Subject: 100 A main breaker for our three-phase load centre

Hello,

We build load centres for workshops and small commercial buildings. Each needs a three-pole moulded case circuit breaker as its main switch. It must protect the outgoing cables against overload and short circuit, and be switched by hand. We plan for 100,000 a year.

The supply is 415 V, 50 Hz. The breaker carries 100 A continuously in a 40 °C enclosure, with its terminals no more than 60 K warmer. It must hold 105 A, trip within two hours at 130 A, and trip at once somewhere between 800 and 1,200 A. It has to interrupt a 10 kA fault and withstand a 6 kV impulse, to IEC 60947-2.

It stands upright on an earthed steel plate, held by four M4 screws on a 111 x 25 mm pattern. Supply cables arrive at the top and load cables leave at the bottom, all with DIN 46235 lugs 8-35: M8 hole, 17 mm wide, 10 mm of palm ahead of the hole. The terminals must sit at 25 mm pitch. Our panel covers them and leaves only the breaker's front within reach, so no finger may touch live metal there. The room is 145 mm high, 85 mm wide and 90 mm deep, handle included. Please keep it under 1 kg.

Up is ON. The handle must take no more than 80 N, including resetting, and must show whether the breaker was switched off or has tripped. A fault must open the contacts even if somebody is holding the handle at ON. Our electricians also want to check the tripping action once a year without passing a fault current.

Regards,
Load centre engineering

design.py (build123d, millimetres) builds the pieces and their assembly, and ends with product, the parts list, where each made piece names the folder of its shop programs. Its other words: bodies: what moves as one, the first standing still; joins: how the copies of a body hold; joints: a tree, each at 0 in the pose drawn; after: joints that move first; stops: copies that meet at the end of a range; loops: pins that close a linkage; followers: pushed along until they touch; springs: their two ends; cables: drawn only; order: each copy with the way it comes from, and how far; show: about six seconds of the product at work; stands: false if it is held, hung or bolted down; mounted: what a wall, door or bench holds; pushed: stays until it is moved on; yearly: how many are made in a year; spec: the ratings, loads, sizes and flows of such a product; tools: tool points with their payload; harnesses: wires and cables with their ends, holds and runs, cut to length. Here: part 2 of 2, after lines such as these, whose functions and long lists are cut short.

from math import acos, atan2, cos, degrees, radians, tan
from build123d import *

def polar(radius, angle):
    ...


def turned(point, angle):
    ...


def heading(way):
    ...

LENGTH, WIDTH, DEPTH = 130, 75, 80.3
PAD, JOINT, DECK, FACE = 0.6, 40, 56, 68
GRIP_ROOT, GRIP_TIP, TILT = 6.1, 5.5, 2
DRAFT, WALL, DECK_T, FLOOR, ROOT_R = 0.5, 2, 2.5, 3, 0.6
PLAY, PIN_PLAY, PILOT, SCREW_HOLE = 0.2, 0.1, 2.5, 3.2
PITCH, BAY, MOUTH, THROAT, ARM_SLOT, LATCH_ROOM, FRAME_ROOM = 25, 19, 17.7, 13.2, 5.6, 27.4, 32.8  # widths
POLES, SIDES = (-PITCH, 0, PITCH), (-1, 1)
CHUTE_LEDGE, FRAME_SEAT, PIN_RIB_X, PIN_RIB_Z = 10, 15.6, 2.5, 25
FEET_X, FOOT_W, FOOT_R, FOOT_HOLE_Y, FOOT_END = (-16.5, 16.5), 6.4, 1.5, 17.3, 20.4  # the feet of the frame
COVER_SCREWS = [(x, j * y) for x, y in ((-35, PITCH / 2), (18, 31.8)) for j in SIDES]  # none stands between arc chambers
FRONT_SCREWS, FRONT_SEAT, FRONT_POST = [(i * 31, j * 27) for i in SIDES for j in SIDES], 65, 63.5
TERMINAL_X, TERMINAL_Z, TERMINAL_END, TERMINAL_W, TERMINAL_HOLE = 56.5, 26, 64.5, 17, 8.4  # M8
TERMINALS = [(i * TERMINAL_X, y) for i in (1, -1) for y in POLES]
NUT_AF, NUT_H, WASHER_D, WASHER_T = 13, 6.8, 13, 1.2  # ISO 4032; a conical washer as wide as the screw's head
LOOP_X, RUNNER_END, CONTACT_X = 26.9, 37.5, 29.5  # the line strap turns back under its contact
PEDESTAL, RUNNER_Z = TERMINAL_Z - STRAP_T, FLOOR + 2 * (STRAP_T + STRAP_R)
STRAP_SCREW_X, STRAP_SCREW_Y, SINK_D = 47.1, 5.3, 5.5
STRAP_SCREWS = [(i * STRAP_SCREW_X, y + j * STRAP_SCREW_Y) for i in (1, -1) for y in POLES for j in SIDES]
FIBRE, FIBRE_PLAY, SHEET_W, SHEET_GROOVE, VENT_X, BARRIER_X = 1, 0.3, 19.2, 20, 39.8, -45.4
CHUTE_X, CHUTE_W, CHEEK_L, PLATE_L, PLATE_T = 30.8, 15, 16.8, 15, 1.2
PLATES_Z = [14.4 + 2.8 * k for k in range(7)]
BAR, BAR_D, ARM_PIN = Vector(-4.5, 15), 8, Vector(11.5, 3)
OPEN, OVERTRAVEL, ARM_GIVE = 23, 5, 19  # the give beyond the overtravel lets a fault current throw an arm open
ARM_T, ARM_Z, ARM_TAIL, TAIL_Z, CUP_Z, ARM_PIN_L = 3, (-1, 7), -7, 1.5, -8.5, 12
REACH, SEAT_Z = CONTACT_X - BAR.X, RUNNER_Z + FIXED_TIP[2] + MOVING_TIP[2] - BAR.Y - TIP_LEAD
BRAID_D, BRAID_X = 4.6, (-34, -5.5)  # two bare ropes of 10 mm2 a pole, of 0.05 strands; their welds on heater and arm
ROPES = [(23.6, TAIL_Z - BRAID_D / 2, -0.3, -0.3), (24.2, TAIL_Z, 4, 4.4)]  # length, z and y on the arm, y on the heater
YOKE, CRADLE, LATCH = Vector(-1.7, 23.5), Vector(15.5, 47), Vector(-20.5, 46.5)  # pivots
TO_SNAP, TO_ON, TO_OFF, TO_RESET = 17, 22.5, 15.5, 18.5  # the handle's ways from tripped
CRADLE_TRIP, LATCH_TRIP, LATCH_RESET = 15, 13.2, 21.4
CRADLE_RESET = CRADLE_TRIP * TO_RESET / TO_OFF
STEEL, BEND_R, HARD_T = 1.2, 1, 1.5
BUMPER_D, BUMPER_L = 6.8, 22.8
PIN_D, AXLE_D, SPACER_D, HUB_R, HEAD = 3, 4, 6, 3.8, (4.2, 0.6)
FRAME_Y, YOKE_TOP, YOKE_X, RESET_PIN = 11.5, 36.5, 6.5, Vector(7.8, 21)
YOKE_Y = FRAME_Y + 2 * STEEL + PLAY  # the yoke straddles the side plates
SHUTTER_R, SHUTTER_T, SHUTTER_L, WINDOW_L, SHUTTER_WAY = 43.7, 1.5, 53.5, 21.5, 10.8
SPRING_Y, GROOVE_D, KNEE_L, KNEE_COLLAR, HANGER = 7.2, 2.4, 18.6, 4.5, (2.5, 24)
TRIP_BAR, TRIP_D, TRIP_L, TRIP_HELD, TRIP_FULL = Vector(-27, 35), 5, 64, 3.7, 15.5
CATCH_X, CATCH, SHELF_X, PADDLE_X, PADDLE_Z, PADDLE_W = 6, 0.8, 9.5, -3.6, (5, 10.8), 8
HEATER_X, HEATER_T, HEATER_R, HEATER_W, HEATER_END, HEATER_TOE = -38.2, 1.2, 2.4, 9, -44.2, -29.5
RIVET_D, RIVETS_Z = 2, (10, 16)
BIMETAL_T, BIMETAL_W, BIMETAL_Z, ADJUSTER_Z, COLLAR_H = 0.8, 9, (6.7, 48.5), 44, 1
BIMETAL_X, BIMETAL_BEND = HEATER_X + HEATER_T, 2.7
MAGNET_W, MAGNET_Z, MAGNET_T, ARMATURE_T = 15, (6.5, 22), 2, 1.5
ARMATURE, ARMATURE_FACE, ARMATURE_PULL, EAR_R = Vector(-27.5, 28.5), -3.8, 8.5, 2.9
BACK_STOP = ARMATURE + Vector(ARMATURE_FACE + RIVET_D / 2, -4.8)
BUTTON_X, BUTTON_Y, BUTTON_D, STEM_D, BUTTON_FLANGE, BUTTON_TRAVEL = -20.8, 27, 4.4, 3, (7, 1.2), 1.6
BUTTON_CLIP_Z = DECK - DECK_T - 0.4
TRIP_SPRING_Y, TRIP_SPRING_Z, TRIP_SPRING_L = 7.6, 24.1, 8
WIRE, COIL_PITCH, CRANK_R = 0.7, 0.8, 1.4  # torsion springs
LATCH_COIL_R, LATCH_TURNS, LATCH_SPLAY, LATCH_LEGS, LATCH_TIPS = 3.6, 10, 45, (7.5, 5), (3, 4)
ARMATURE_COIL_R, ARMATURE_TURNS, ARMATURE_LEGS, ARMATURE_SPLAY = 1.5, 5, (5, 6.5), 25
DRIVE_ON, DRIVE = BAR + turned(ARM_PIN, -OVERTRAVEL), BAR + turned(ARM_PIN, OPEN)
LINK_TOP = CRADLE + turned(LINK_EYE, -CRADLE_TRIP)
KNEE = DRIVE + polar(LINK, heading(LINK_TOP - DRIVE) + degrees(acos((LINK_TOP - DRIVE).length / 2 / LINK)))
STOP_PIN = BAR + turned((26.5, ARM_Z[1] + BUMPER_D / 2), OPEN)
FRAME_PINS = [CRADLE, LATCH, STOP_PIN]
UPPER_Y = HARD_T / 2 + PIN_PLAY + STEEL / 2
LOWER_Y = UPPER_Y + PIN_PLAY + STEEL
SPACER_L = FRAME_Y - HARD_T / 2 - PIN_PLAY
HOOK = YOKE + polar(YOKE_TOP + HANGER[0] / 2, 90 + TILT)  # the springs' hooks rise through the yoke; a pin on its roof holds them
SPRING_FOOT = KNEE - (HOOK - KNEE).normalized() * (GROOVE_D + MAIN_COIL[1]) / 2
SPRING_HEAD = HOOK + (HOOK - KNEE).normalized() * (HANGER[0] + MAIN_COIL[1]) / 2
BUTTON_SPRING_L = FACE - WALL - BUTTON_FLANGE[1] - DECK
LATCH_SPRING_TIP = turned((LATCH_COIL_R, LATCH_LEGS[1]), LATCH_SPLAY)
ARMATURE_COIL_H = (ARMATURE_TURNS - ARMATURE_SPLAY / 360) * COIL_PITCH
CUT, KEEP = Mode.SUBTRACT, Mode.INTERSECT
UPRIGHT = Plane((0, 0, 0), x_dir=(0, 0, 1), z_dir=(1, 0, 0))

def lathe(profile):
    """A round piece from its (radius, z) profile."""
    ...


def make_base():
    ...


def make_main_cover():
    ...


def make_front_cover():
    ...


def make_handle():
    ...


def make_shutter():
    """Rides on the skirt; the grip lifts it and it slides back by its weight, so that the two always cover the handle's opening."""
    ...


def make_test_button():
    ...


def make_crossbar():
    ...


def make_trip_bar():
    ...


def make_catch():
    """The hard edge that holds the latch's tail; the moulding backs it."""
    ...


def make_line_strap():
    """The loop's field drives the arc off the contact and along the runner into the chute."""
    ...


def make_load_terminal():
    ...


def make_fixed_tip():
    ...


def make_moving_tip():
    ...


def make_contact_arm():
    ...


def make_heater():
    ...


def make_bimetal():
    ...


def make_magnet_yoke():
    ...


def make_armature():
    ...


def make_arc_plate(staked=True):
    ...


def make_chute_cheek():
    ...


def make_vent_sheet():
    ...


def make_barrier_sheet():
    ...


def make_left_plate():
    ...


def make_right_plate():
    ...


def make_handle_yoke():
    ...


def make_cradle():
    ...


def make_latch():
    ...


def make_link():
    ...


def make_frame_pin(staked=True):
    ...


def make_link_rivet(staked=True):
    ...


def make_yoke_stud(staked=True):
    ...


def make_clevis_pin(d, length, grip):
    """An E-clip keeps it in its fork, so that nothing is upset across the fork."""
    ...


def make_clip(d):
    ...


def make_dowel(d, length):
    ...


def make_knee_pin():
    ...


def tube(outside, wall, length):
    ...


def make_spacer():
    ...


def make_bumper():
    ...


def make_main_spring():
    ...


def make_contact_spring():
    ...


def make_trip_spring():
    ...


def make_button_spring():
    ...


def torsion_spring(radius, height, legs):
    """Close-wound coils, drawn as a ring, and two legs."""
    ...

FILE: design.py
def make_latch_spring():
    r, top = LATCH_COIL_R, (LATCH_TURNS + LATCH_SPLAY / 360) * COIL_PITCH
    return torsion_spring(r, top, [[(r, 0, 0), (r, -LATCH_LEGS[0], 0), (r, -LATCH_LEGS[0], -LATCH_TIPS[0])],
                                   [turned((r, 0, top), LATCH_SPLAY), *[LATCH_SPRING_TIP + Vector(0, 0, top + z) for z in (0, LATCH_TIPS[1])]]])


def make_armature_spring():
    r, top = -ARMATURE_COIL_R, ARMATURE_COIL_H
    return torsion_spring(-r, top, [[turned((r, 0), ARMATURE_SPLAY), turned((r, ARMATURE_LEGS[0]), ARMATURE_SPLAY)],
                                    [(r, 0, top), (r, -ARMATURE_LEGS[1], top)]])


def make_tapping_screw(length, sunk=False):
    head = [(1.45, -1.3), (SINK_D / 2, 0)] if sunk else [(1.45, 0), (2.75, 0), (2.75, 1.4), (1.8, 2.4)]
    with BuildPart() as screw:
        add(lathe([(0.3, -length), (1.45, 2.3 - length), *head]))
        with BuildSketch(Plane.XY.offset(head[-1][1] - 1.3)):
            Rectangle(3, 0.7)
            Rectangle(0.7, 3)
        extrude(amount=2, mode=CUT)
    return screw.part


def socket_screw(profile, key, depth):
    with BuildPart() as screw:
        add(lathe(profile))
        with BuildSketch(Plane.XY.offset(profile[-1][1])):
            RegularPolygon(key / 2, 6, major_radius=False)
        extrude(amount=-depth, mode=CUT)
    return screw.part


def make_terminal_screw():
    return socket_screw([(3.4, -16), (4, -15.4), (4, 0), (6.5, 0), (6.5, 4.4), (5.9, 5)], 5, 3.8)


def make_adjusting_screw():
    return socket_screw([(1.15, -10), (1.5, -9.65), (1.5, 0)], 1.5, 3)


def make_nut(thread, flats, height):
    with BuildPart() as nut:
        with BuildSketch():
            RegularPolygon(flats / 2, 6, major_radius=False)
            Circle(thread / 2, mode=CUT)
        extrude(amount=height)
    return nut.part


def make_rivet(d, grip):
    with BuildPart() as rivet:
        with BuildSketch(Plane.XZ):
            Ellipse(0.875 * d, 0.6 * d)
            Rectangle(d, d, align=Align.MIN, mode=KEEP)
            Rectangle(d / 2, grip / 2, align=(Align.MIN, Align.MAX))
        revolve(axis=Axis.Z)
        mirror(about=Plane.XY.offset(-grip / 2))
    return rivet.part


STAND = Pos(0, 0, LENGTH / 2) * UPRIGHT.location  # from its back to upright, line end at the top


def at(point=(0, 0), y=0, angle=0):
    return STAND * Pos(Vector(point).X, y, Vector(point).Y) * Rot(0, -angle, 0)


def across(point, y=0, side=1):
    """The place of a round piece whose axis points to one side."""
    return at(point, y) * Rot(-90 * side, 0, 0)


def spot(point, y=0):
    return [round(v, 3) for v in at(point, y).position]


def copies(piece, *numbers):
    return [f"{piece}-{n}" for n in numbers]


def put(names, way=None, travel=70):
    return {"put": [names] if isinstance(names, str) else names, **({"from": way, "travel": travel} if way else {})}


if __name__ == "__main__":
    line_strap, load_terminal, heater = make_line_strap(), make_load_terminal(), make_heater()
    fixed_tip, moving_tip, arm, contact_spring = make_fixed_tip(), make_moving_tip(), make_contact_arm(), make_contact_spring()
    bimetal, magnet_yoke, armature, armature_spring = make_bimetal(), make_magnet_yoke(), make_armature(), make_armature_spring()
    arc_plate, cheek = make_arc_plate(), make_chute_cheek()
    vent_sheet, barrier_sheet = make_vent_sheet(), make_barrier_sheet()
    link, frame_pin, yoke_stud, spacer, main_spring = make_link(), make_frame_pin(), make_yoke_stud(), make_spacer(), make_main_spring()
    arm_pin, small_clip, clip = make_dowel(PIN_D, ARM_PIN_L), make_clip(RIVET_D), make_clip(PIN_D)
    heater_grip = MAGNET_T + HEATER_T + BIMETAL_T
    heater_rivet, armature_pin = make_rivet(RIVET_D, heater_grip), make_clevis_pin(RIVET_D, 16.5, MAGNET_W)
    strap_screw, short_screw, long_screw = make_tapping_screw(13, sunk=True), make_tapping_screw(9.5), make_tapping_screw(25)
    terminal_screw, terminal_nut = make_terminal_screw(), make_nut(8, NUT_AF, NUT_H)
    spring_washer = tube(WASHER_D, (WASHER_D - TERMINAL_HOLE) / 2, WASHER_T)
    adjusting_screw, lock_nut = make_adjusting_screw(), make_nut(3, 5.5, 1.5)
    assembly = Compound(children=[
        at() * make_base(),  # Base-1
        at() * make_main_cover(),  # Main cover-1
        at() * make_front_cover(),  # Front cover-1
        at(YOKE, 0, TILT) * make_handle(),  # Handle-1
        at(YOKE, 0, SHUTTER_WAY) * make_shutter(),  # Shutter-1
        at((BUTTON_X, 0), BUTTON_Y) * make_test_button(),  # Test button-1
        at((BUTTON_X, DECK), BUTTON_Y) * make_button_spring(),  # Button spring-1
        *[at(y=y) * line_strap for y in POLES],  # Line strap
        *[at((CONTACT_X, RUNNER_Z), y) * fixed_tip for y in POLES],  # Fixed contact
        *[at(BAR + turned((REACH, SEAT_Z), OPEN), y, OPEN) * moving_tip for y in POLES],  # Moving contact
        *[at(BAR, y, OPEN) * arm for y in POLES],  # Contact arm
        *[across(DRIVE, y - ARM_PIN_L / 2) * arm_pin for y in POLES],  # Arm pin
        *[at(BAR + turned((0, CUP_Z), OPEN), y, OPEN) * contact_spring for y in POLES],  # Contact spring
        at(BAR, 0, OPEN) * make_crossbar(),  # Crossbar-1
        *[at(y=y) * heater for y in POLES],  # Heater strap
        *[at(y=y) * load_terminal for y in POLES],  # Load terminal
        *[at((BIMETAL_X, 0), y) * UPRIGHT.location * bimetal for y in POLES],  # Bimetal
        *[at((TRIP_BAR.X + PADDLE_X - PLAY - 10, ADJUSTER_Z), y, 90) * adjusting_screw for y in POLES],  # Adjusting screw
        *[at((BIMETAL_X, ADJUSTER_Z), y, 90) * lock_nut for y in POLES],  # Lock nut
        *[at(y=y) * magnet_yoke for y in POLES],  # Magnet yoke
        *[at((HEATER_X - MAGNET_T, z), y, 90) * heater_rivet for y in POLES for z in RIVETS_Z],  # Bimetal rivet
        *[at(ARMATURE, y) * armature for y in POLES],  # Armature
        *[across(p, y + MAGNET_W / 2) * armature_pin for y in POLES for p in (ARMATURE, BACK_STOP)],  # Armature pin
        *[across(p, y - MAGNET_W / 2 - PIN_PLAY, -1) * small_clip for y in POLES for p in (ARMATURE, BACK_STOP)],  # Armature clip
        *[across(ARMATURE, y + ARMATURE_COIL_H / 2, -1) * armature_spring for y in POLES],  # Armature spring
        at(TRIP_BAR, 0, -TRIP_HELD) * make_trip_bar(),  # Trip bar-1
        at(TRIP_BAR, 0, -TRIP_HELD) * make_catch(),  # Catch-1
        at((BUTTON_X, TRIP_SPRING_Z), TRIP_SPRING_Y) * make_trip_spring(),  # Trip spring-1
        at() * make_left_plate(),  # Left plate-1
        at() * make_right_plate(),  # Right plate-1
        *[across(p) * frame_pin for p in FRAME_PINS],  # Frame pin
        *[across(p, j * (FRAME_Y - SPACER_L), j) * spacer for p in (CRADLE, LATCH) for j in SIDES],  # Spacer
        across(STOP_PIN, -BUMPER_L / 2) * make_bumper(),  # Bumper-1
        *[across(YOKE, j * (FRAME_Y + STEEL), -j) * yoke_stud for j in SIDES],  # Yoke stud
        at(YOKE, 0, TILT) * make_handle_yoke(),  # Handle yoke-1
        across(YOKE + turned(RESET_PIN, TILT), YOKE_Y) * make_clevis_pin(PIN_D, 30, 2 * YOKE_Y),  # Reset pin-1
        across(YOKE + turned(RESET_PIN, TILT), -YOKE_Y - PIN_PLAY, -1) * clip,  # Clip-1
        at((BUTTON_X, BUTTON_CLIP_Z), BUTTON_Y, 180) * clip,  # Clip-2
        across(HOOK, -HANGER[1] / 2) * make_dowel(*HANGER),  # Hanger pin-1
        at(CRADLE, 0, -CRADLE_TRIP) * make_cradle(),  # Cradle-1
        at(LATCH, 0, LATCH_TRIP) * make_latch(),  # Latch-1
        across(LATCH, FRAME_Y - CRANK_R, -1) * make_latch_spring(),  # Latch spring-1
        *[at(KNEE, j * UPPER_Y, heading(LINK_TOP - KNEE)) * link for j in SIDES],  # Link
        *[at(KNEE, j * LOWER_Y, heading(DRIVE - KNEE)) * link for j in SIDES],  # Link
        across(LINK_TOP) * make_link_rivet(),  # Link rivet-1
        across(KNEE) * make_knee_pin(),  # Knee pin-1
        *[at(SPRING_FOOT, j * SPRING_Y, heading(HOOK - KNEE) - 90) * main_spring for j in SIDES],  # Main spring
        *[at((CHUTE_X, z), y) * arc_plate for y in POLES for z in PLATES_Z],  # Arc plate
        *[at((CHUTE_X, 0), y + j * (CHUTE_W + FIBRE) / 2) * cheek for y in POLES for j in SIDES],  # Chute cheek
        *[at((VENT_X, 0), y) * vent_sheet for y in POLES],  # Vent sheet
        *[at((BARRIER_X, 0), y) * barrier_sheet for y in POLES],  # Barrier sheet
        *[at((x, PEDESTAL - NUT_H), y) * Rot(0, 0, 30) * terminal_nut for x, y in TERMINALS],  # Terminal nut
        *[at((x, TERMINAL_Z), y) * spring_washer for x, y in TERMINALS],  # Spring washer
        *[at((x, TERMINAL_Z + WASHER_T), y) * terminal_screw for x, y in TERMINALS],  # Terminal screw
        *[at((x, TERMINAL_Z), y) * strap_screw for x, y in STRAP_SCREWS],  # Strap screw
        *[at((x, FRAME_SEAT + STEEL), j * FOOT_HOLE_Y) * short_screw for x in FEET_X for j in SIDES],  # Frame screw
        *[at((x, DECK), y) * long_screw for x, y in COVER_SCREWS],  # Cover screw
        *[at((x, FRONT_SEAT), y) * short_screw for x, y in FRONT_SCREWS],  # Front screw
    ])

FRONT, BACK, UP, DOWN, LEFT, RIGHT = [1, 0, 0], [-1, 0, 0], [0, 0, 1], [0, 0, -1], [0, -1, 0], [0, 1, 0]
ARM_UP = [polar(1, OPEN).X, 0, -polar(1, OPEN).Y]
ARM_BACK = [-polar(1, OPEN).Y, 0, -polar(1, OPEN).X]
ARM_DOWN = [-v for v in ARM_UP]
THREE, FOUR, SIX = range(1, 4), range(1, 5), range(1, 7)
CLOSED = OPEN + OVERTRAVEL
MADE = {
    ("BMC", "#1e1f1e plastic"): ["Base", "Trip bar", "Crossbar"],
    ("PA6-GF30 V0", "#838183 plastic"): ["Main cover"],
    ("PC V0", "#737275 plastic"): ["Front cover"],
    ("PC V0", "#d8182f plastic"): ["Handle", "Shutter", "Test button"],
    ("copper ETP", "silver"): ["Line strap", "Load terminal", "Contact arm"],
    ("silver contact AgNi", "silver"): ["Fixed contact"],
    ("tungsten-copper contact", "silver"): ["Moving contact"],
    ("phosphor bronze", "bronze"): ["Heater strap"],
    ("bimetal strip steel", "steel"): ["Bimetal"],
    ("steel DC01", "zinc steel"): ["Magnet yoke", "Armature"],
    ("structural steel S355", "zinc steel"): ["Left plate", "Right plate", "Handle yoke"],
    ("steel DC01", "nickel"): ["Arc plate"],
    ("steel C45", "blackened steel"): ["Cradle", "Latch", "Catch", "Link"],
    ("cold-heading steel C10C", "zinc steel"): ["Yoke stud", "Link rivet", "Spacer"],
    ("bolt steel 23MnB4", "zinc steel"): ["Frame pin", "Knee pin"],
    ("rubber HNBR", "black rubber"): ["Bumper"],  # 90 Shore A
    ("spring steel", "steel"): ["Main spring", "Contact spring", "Trip spring", "Button spring", "Latch spring", "Armature spring"],
    ("vulcanised fibre", "#9c3d2e plastic"): ["Chute cheek", "Vent sheet", "Barrier sheet"]}
MORE = {**dict.fromkeys(("Frame pin", "Yoke stud", "Link rivet", "Arc plate"), {"set": True}),
        "Bimetal": {"threads": [{"male": False, "d": 3, "pitch": 0.5, "from": [ADJUSTER_Z, 0, 0], "to": [ADJUSTER_Z, 0, BIMETAL_T + COLLAR_H]}]},
        **{name: {"material": "steel", "finish": "zinc steel", "threads": [{"male": True, "d": d, "pitch": pitch, "from": [0, 0, start], "to": [0, 0, end]}]}
           for name, d, pitch, start, end in (("Terminal screw", 8, 1.25, 0, -16), ("Strap screw", 2.9, -1.1, -1.3, -13))},
        **dict.fromkeys(("Armature pin", "Reset pin"), {"material": "steel", "finish": "zinc steel"}),
        "Spring washer": {"material": "spring steel", "finish": "zinc steel"}}
# Rivets are named by their grip, not their stock length; the screws in BMC have a cutting point
BOUGHT = {"Arm pin": "ISO2338 3x12", "Hanger pin": "ISO2338 2.5x24", "Adjusting screw": "ISO4026 M3x10", "Lock nut": "ISO4035 M3",
          "Bimetal rivet": "RIVET 2x4", "Armature clip": "DIN6799 1.5", "Clip": "DIN6799 2.3", "Terminal nut": "ISO4032 M8",
          "Spring washer": "heavy conical spring washer 8.4x13x1.2, captive on its screw", "Terminal screw": "low head cap screw DIN 7984 M8x16",
          "Armature pin": "grooved clevis pin 2x16.5", "Reset pin": "grooved clevis pin 3x30, hardened",
          "Strap screw": "countersunk tapping screw ISO 7050 2.9x13",
          "Frame screw": "TAPPING 2.9x9.5", "Front screw": "TAPPING 2.9x9.5", "Cover screw": "TAPPING 2.9x25"}


def hinge(name, on, point, axis, **more):
    return {"name": name, "type": "hinge", "on": on, "moves": name, "at": spot(point), "axis": axis, **more}


def pole_steps(n):
    """Everything that is brazed or riveted in one pole, built aside."""
    return [
        {"group": f"line {n}", "steps": [put(f"Line strap-{n}"), put(f"Fixed contact-{n}", FRONT)]},
        {"group": f"pole {n}", "steps": [
            put(f"Heater strap-{n}"), put(f"Load terminal-{n}", DOWN), put(f"Contact arm-{n}", ARM_UP),
            put(f"Moving contact-{n}", ARM_DOWN), put(f"Magnet yoke-{n}", BACK), put(f"Bimetal-{n}", FRONT),
            put(copies("Bimetal rivet", 2 * n - 1, 2 * n), DOWN), put(f"Adjusting screw-{n}", DOWN), put(f"Lock nut-{n}", DOWN),
            put(f"Armature-{n}", UP, 10), put(f"Armature spring-{n}", UP, 10), put(copies("Armature pin", 2 * n - 1, 2 * n), LEFT),
            put(copies("Armature clip", 2 * n - 1, 2 * n), DOWN, 10)]},
        {"group": f"chute {n}", "steps": [
            put(f"Chute cheek-{2 * n - 1}"), put(copies("Arc plate", *range(7 * n - 6, 7 * n + 1)), LEFT), put(f"Chute cheek-{2 * n}", LEFT)]}]


product = {
    "name": "Three-pole 100 A moulded case circuit breaker",
    "yearly": 100000,
    "pieces": {
        **{name: {"folder": name.lower().replace(" ", "_"), "material": material, "finish": finish, **MORE.get(name, {})}
           for (material, finish), names in MADE.items() for name in names},
        **{name: {"bought": standard, **MORE.get(name, {})} for name, standard in BOUGHT.items()}},
    "bodies": {  # the handle sits loose on its yoke, and the knee pin turns in all four links
        "case": ["Base-1"], "handle": ["Handle-1", "Handle yoke-1", "Reset pin-1", "Clip-1", "Hanger pin-1"], "shutter": ["Shutter-1"],
        "cradle": ["Cradle-1"], "latch": ["Latch-1"],
        "upper links": ["Link-1", "Link-2", "Link rivet-1", "Knee pin-1"], "lower links": ["Link-3", "Link-4"],
        "crossbar": ["Crossbar-1", *copies("Arm pin", *THREE)], "trip bar": ["Trip bar-1", "Catch-1"], "test": ["Test button-1", "Clip-2"],
        **{f"arm {n}": [f"Contact arm-{n}", f"Moving contact-{n}"] for n in THREE},
        **{f"bimetal {n}": [f"Bimetal-{n}", f"Adjusting screw-{n}", f"Lock nut-{n}"] for n in THREE},
        **{f"armature {n}": [f"Armature-{n}"] for n in THREE}},
    "joins": [
        ["Yoke stud-1", "Right plate-1", "stake"], ["Yoke stud-2", "Left plate-1", "stake"],
        *[["Link rivet-1", name, "stake"] for name in copies("Link", 1, 2)],
        *[[f"Frame pin-{n}", name, "stake"] for n in THREE for name in ("Left plate-1", "Right plate-1")],
        *[[f"Arc plate-{7 * n - k}", f"Chute cheek-{2 * n - j}", "stake"] for n in THREE for k in range(7) for j in (0, 1)],
        *[[f"{a}-{n}", f"{b}-{n}", how] for n in THREE for a, b, how in (
            # resistance brazed at the joint, not in a furnace, so that the copper stays hard and keeps its plate
            ("Fixed contact", "Line strap", "braze"), ("Moving contact", "Contact arm", "braze"), ("Heater strap", "Load terminal", "braze"))],
        ["Trip bar-1", "Catch-1", "overmould"]],
    "joints": [
        hinge("handle", "case", YOKE, LEFT, range=[-TO_RESET, TO_ON], after={"cradle": CRADLE_RESET}),
        hinge("shutter", "case", YOKE, LEFT, range=[0, 2 * SHUTTER_WAY]),
        hinge("cradle", "case", CRADLE, RIGHT, range=[0, CRADLE_RESET], after={"crossbar": 0, "test": BUTTON_TRAVEL}),
        hinge("latch", "case", LATCH, LEFT, range=[0, LATCH_RESET]),
        hinge("trip bar", "case", TRIP_BAR, LEFT, range=[-TRIP_HELD, TRIP_FULL - TRIP_HELD]),
        hinge("crossbar", "case", BAR, LEFT, range=[0, CLOSED], after={"cradle": CRADLE_TRIP, "handle": TO_SNAP}),
        hinge("upper links", "cradle", LINK_TOP, RIGHT),  # the links have no range of their own: the loop limits them
        hinge("lower links", "upper links", KNEE, RIGHT),
        *[hinge(f"arm {n}", "crossbar", DRIVE, RIGHT, range=[0, ARM_GIVE]) for n in THREE],
        *[hinge(f"armature {n}", "case", ARMATURE, LEFT, range=[0, ARMATURE_PULL]) for n in THREE],
        # a bimetal curves above its rivets
        *[hinge(f"bimetal {n}", "case", (BIMETAL_X, BIMETAL_Z[0]), LEFT, range=[0, BIMETAL_BEND], flexes=f"Bimetal-{n}") for n in THREE],
        {"name": "test", "type": "slide", "on": "case", "moves": "test", "at": spot((BUTTON_X, DECK), BUTTON_Y), "axis": BACK, "range": [0, BUTTON_TRAVEL]}],
    "loops": [{"between": ["lower links", "crossbar"], "at": spot(DRIVE), "axis": RIGHT}],
    "stops": [{"joint": joint, "at": value, "between": pair} for joint, value, *pair in (
        ("handle", TO_ON, "Reset pin-1", "Left plate-1"), ("handle", -TO_RESET, "Handle-1", "Front cover-1"),
        ("shutter", 0, "Shutter-1", "Main cover-1"), ("shutter", 2 * SHUTTER_WAY, "Shutter-1", "Main cover-1"),
        ("cradle", 0, "Cradle-1", "Knee pin-1"), ("crossbar", 0, "Contact arm-2", "Bumper-1"), ("crossbar", CLOSED, "Knee pin-1", "Cradle-1"),
        ("test", 0, "Test button-1", "Front cover-1"), ("test", BUTTON_TRAVEL, "Test button-1", "Main cover-1"),
        *[(f"armature {n}", 0, f"Armature-{n}", f"Armature pin-{2 * n}") for n in THREE],
        *[(f"armature {n}", ARMATURE_PULL, f"Armature-{n}", f"Magnet yoke-{n}") for n in THREE])],
    "followers": [
        {"joint": "shutter", "between": ["Shutter-1", "Handle-1"], "pushed": True},
        {"joint": "latch", "between": ["Latch-1", "Cradle-1"], "toward": 1},
        {"joint": "trip bar", "between": ["Trip bar-1", "Latch-1", "Test button-1", *copies("Armature", *THREE), *copies("Adjusting screw", *THREE)], "toward": -1},
        *[{"joint": f"arm {n}", "between": [f"Moving contact-{n}", f"Fixed contact-{n}"], "toward": -1} for n in THREE]],
    "harnesses": [{  # welded next to the crossbar's axis, where the arm hardly moves; the ends are pressed flat but drawn round
        "name": f"Braid {n}{rope}", "after": f"Contact arm-{n}",
        "ends": {"arm": {"on": f"Contact arm-{n}", "by": "weld", "out": ARM_BACK, "at": spot(BAR + turned((BRAID_X[1], z), OPEN), y + side * aside)},
                 "heater": {"on": f"Heater strap-{n}", "by": "weld", "out": [0.2, 0, 1],
                            "at": spot((BRAID_X[0], FLOOR + HEATER_T + BRAID_D / 2), y + side * foot)}},
        "runs": [["arm", length, "heater"]],
        "cables": [{"kind": "1x10 flex cable, bare copper rope", "d": BRAID_D, "from": "arm", "to": "heater", "cores": [[f"L{n}", "1", "1", "brown", 50]]}]}
        for n, y, side in zip(THREE, POLES, (-1, -1, 1)) for rope, (length, z, aside, foot) in zip("ab", ROPES)],
    "springs": [
        *[{"copy": f"Main spring-{n}", "from": ["upper links", spot(SPRING_FOOT, j * SPRING_Y)], "to": ["handle", spot(SPRING_HEAD, j * SPRING_Y)]}
          for n, j in zip((1, 2), SIDES)],
        *[{"copy": f"Contact spring-{n}", "from": ["crossbar", spot(BAR + turned((0, CUP_Z), OPEN), y)],
           "to": [f"arm {n}", spot(BAR + turned((0, TAIL_Z), OPEN), y)]} for n, y in zip(THREE, POLES)],
        *[{"copy": f"Armature spring-{n}", "from": ["case", spot(ARMATURE - Vector(ARMATURE_COIL_R, ARMATURE_LEGS[1]), y - ARMATURE_COIL_H / 2)],
           "to": [f"armature {n}", spot(ARMATURE + turned((-ARMATURE_COIL_R, ARMATURE_LEGS[0]), ARMATURE_SPLAY), y + ARMATURE_COIL_H / 2)]}
          for n, y in zip(THREE, POLES)],
        {"copy": "Latch spring-1", "from": ["case", spot(LATCH + Vector(LATCH_COIL_R, -LATCH_LEGS[0]), FRAME_Y + STEEL / 2)],
         "to": ["latch", spot(LATCH + LATCH_SPRING_TIP)]},
        {"copy": "Trip spring-1", "from": ["case", spot((BUTTON_X, TRIP_SPRING_Z), TRIP_SPRING_Y)],
         "to": ["trip bar", spot((BUTTON_X, TRIP_SPRING_Z + TRIP_SPRING_L), TRIP_SPRING_Y)]},
        {"copy": "Button spring-1", "from": ["case", spot((BUTTON_X, DECK), BUTTON_Y)], "to": ["test", spot((BUTTON_X, DECK + BUTTON_SPRING_L), BUTTON_Y)]}],
    "order": [
        *[step for n in THREE for step in pole_steps(n)],
        {"group": "toggle", "steps": [
            put("Cradle-1"), put(["Link rivet-1", "Knee pin-1"], LEFT), put("Link-1", RIGHT), put("Link-2", LEFT), put("Link-3", RIGHT), put("Link-4", LEFT)]},
        {"group": "frame", "steps": [  # pivots and latch are greased
            put("@toggle"), put("Latch-1", DOWN), put(copies("Frame pin", *THREE), LEFT),
            put(["Spacer-1", "Spacer-3", "Bumper-1"], RIGHT), put(["Spacer-2", "Spacer-4"], LEFT), put("Latch spring-1", LEFT),
            put("Right plate-1", RIGHT), put("Left plate-1", LEFT)]},
        {"group": "mechanism", "steps": [  # the studs are staked on an anvil between the plates; a hook draws each main spring up through its slot
            put("@frame"), put("Handle yoke-1", FRONT), put("Yoke stud-1", RIGHT), put("Yoke stud-2", LEFT), put("Reset pin-1", LEFT),
            put("Clip-1", DOWN, 10), put(copies("Main spring", 1, 2), BACK), put("Hanger pin-1", LEFT)]},
        {"group": "trip bar", "steps": [put("Catch-1"), put("Trip bar-1", DOWN)]},
        {"group": "works", "steps": [  # built on a fixture, which also lowers them into the base; the centre pin goes in between the holders
            put("Crossbar-1"), put(copies("Contact spring", *THREE), ARM_UP), *[put(f"@pole {n}", ARM_UP) for n in THREE],
            put("@trip bar", FRONT), put("@mechanism", FRONT), put("Arm pin-2") | {"path": [[0, -PITCH / 2, 0], [-30, 0, 0]]},
            put("Arm pin-1", RIGHT), put("Arm pin-3", LEFT)]},
        {"group": "cover", "steps": [put("Main cover-1"), put("Button spring-1", FRONT), put("Test button-1", FRONT), put("Clip-2", UP, 10)]},
        *[{"group": f"screw {n}", "steps": [put(f"Terminal screw-{n}"), put(f"Spring washer-{n}", BACK)]} for n in SIX],
        put("Base-1"), put(copies("Terminal nut", *SIX) + ["Trip spring-1"], FRONT),
        *[put(f"@line {n}", FRONT) for n in THREE], put(copies("Strap screw", *SIX), FRONT),
        put("@works", FRONT), put(copies("Strap screw", *range(7, 13)) + copies("Frame screw", *FOUR), FRONT),
        *[put(f"@chute {n}", FRONT) for n in THREE], *[put(copies(f"{kind} sheet", *THREE), FRONT) for kind in ("Vent", "Barrier")],
        # the bimetals are calibrated here: the works run without the cover
        put("@cover", FRONT), put(copies("Cover screw", *FOUR), FRONT),
        put("Handle-1", FRONT), put("Shutter-1", FRONT), put("Front cover-1", FRONT), put(copies("Front screw", *FOUR), FRONT),
        *[put(f"@screw {n}", FRONT) for n in SIX]],
    "show": [
        {"move": {"handle": -TO_RESET, "cradle": CRADLE_RESET, "crossbar": 0}, "seconds": 1},  # reset
        {"move": {"handle": -TO_OFF, "cradle": CRADLE_TRIP, "crossbar": 0}, "seconds": 0.4},  # OFF
        {"move": {"handle": TO_SNAP}, "seconds": 1},  # over centre
        {"move": {"handle": TO_ON, "cradle": CRADLE_TRIP, "crossbar": CLOSED}, "seconds": 0.3},  # the contacts snap shut
        {"move": {f"bimetal {n}": BIMETAL_BEND for n in THREE}, "seconds": 1.3},  # an overload frees the latch
        {"move": {"cradle": 0, "crossbar": 0}, "seconds": 0.3},
        {"move": {"handle": 0}, "seconds": 0.3},
        {"move": {f"bimetal {n}": 0 for n in THREE}, "seconds": 0.5},
        {"move": {"test": BUTTON_TRAVEL, **{f"armature {n}": ARMATURE_PULL for n in THREE}}, "seconds": 0.4},
        {"move": {"test": 0, **{f"armature {n}": 0 for n in THREE}}, "seconds": 0.4}],
    "stands": False, "mounted": ["Base-1"],
    "spec": {
        "size": [DEPTH, WIDTH, LENGTH], "grams": 740, "volts": 415, "amps": 100, "hz": 50, "ka": 10, "bil_kv": 6, "watts_lost": 17, "cooling": "AN",
        "ip": 0,  # open terminals: the board's cover leaves only the front free
        "mates": [*[[f"Terminal screw-{n}", "stud M8", spot((x, TERMINAL_Z), y), FRONT] for n, (x, y) in zip(SIX, TERMINALS)],
                  ["Base-1", "holes 111x25"]],
        "swap": {"pull": FRONT, "grip": "Main cover-1", "release": "four M4 screws and the terminal screws", "live": False, "tools": True}},
}
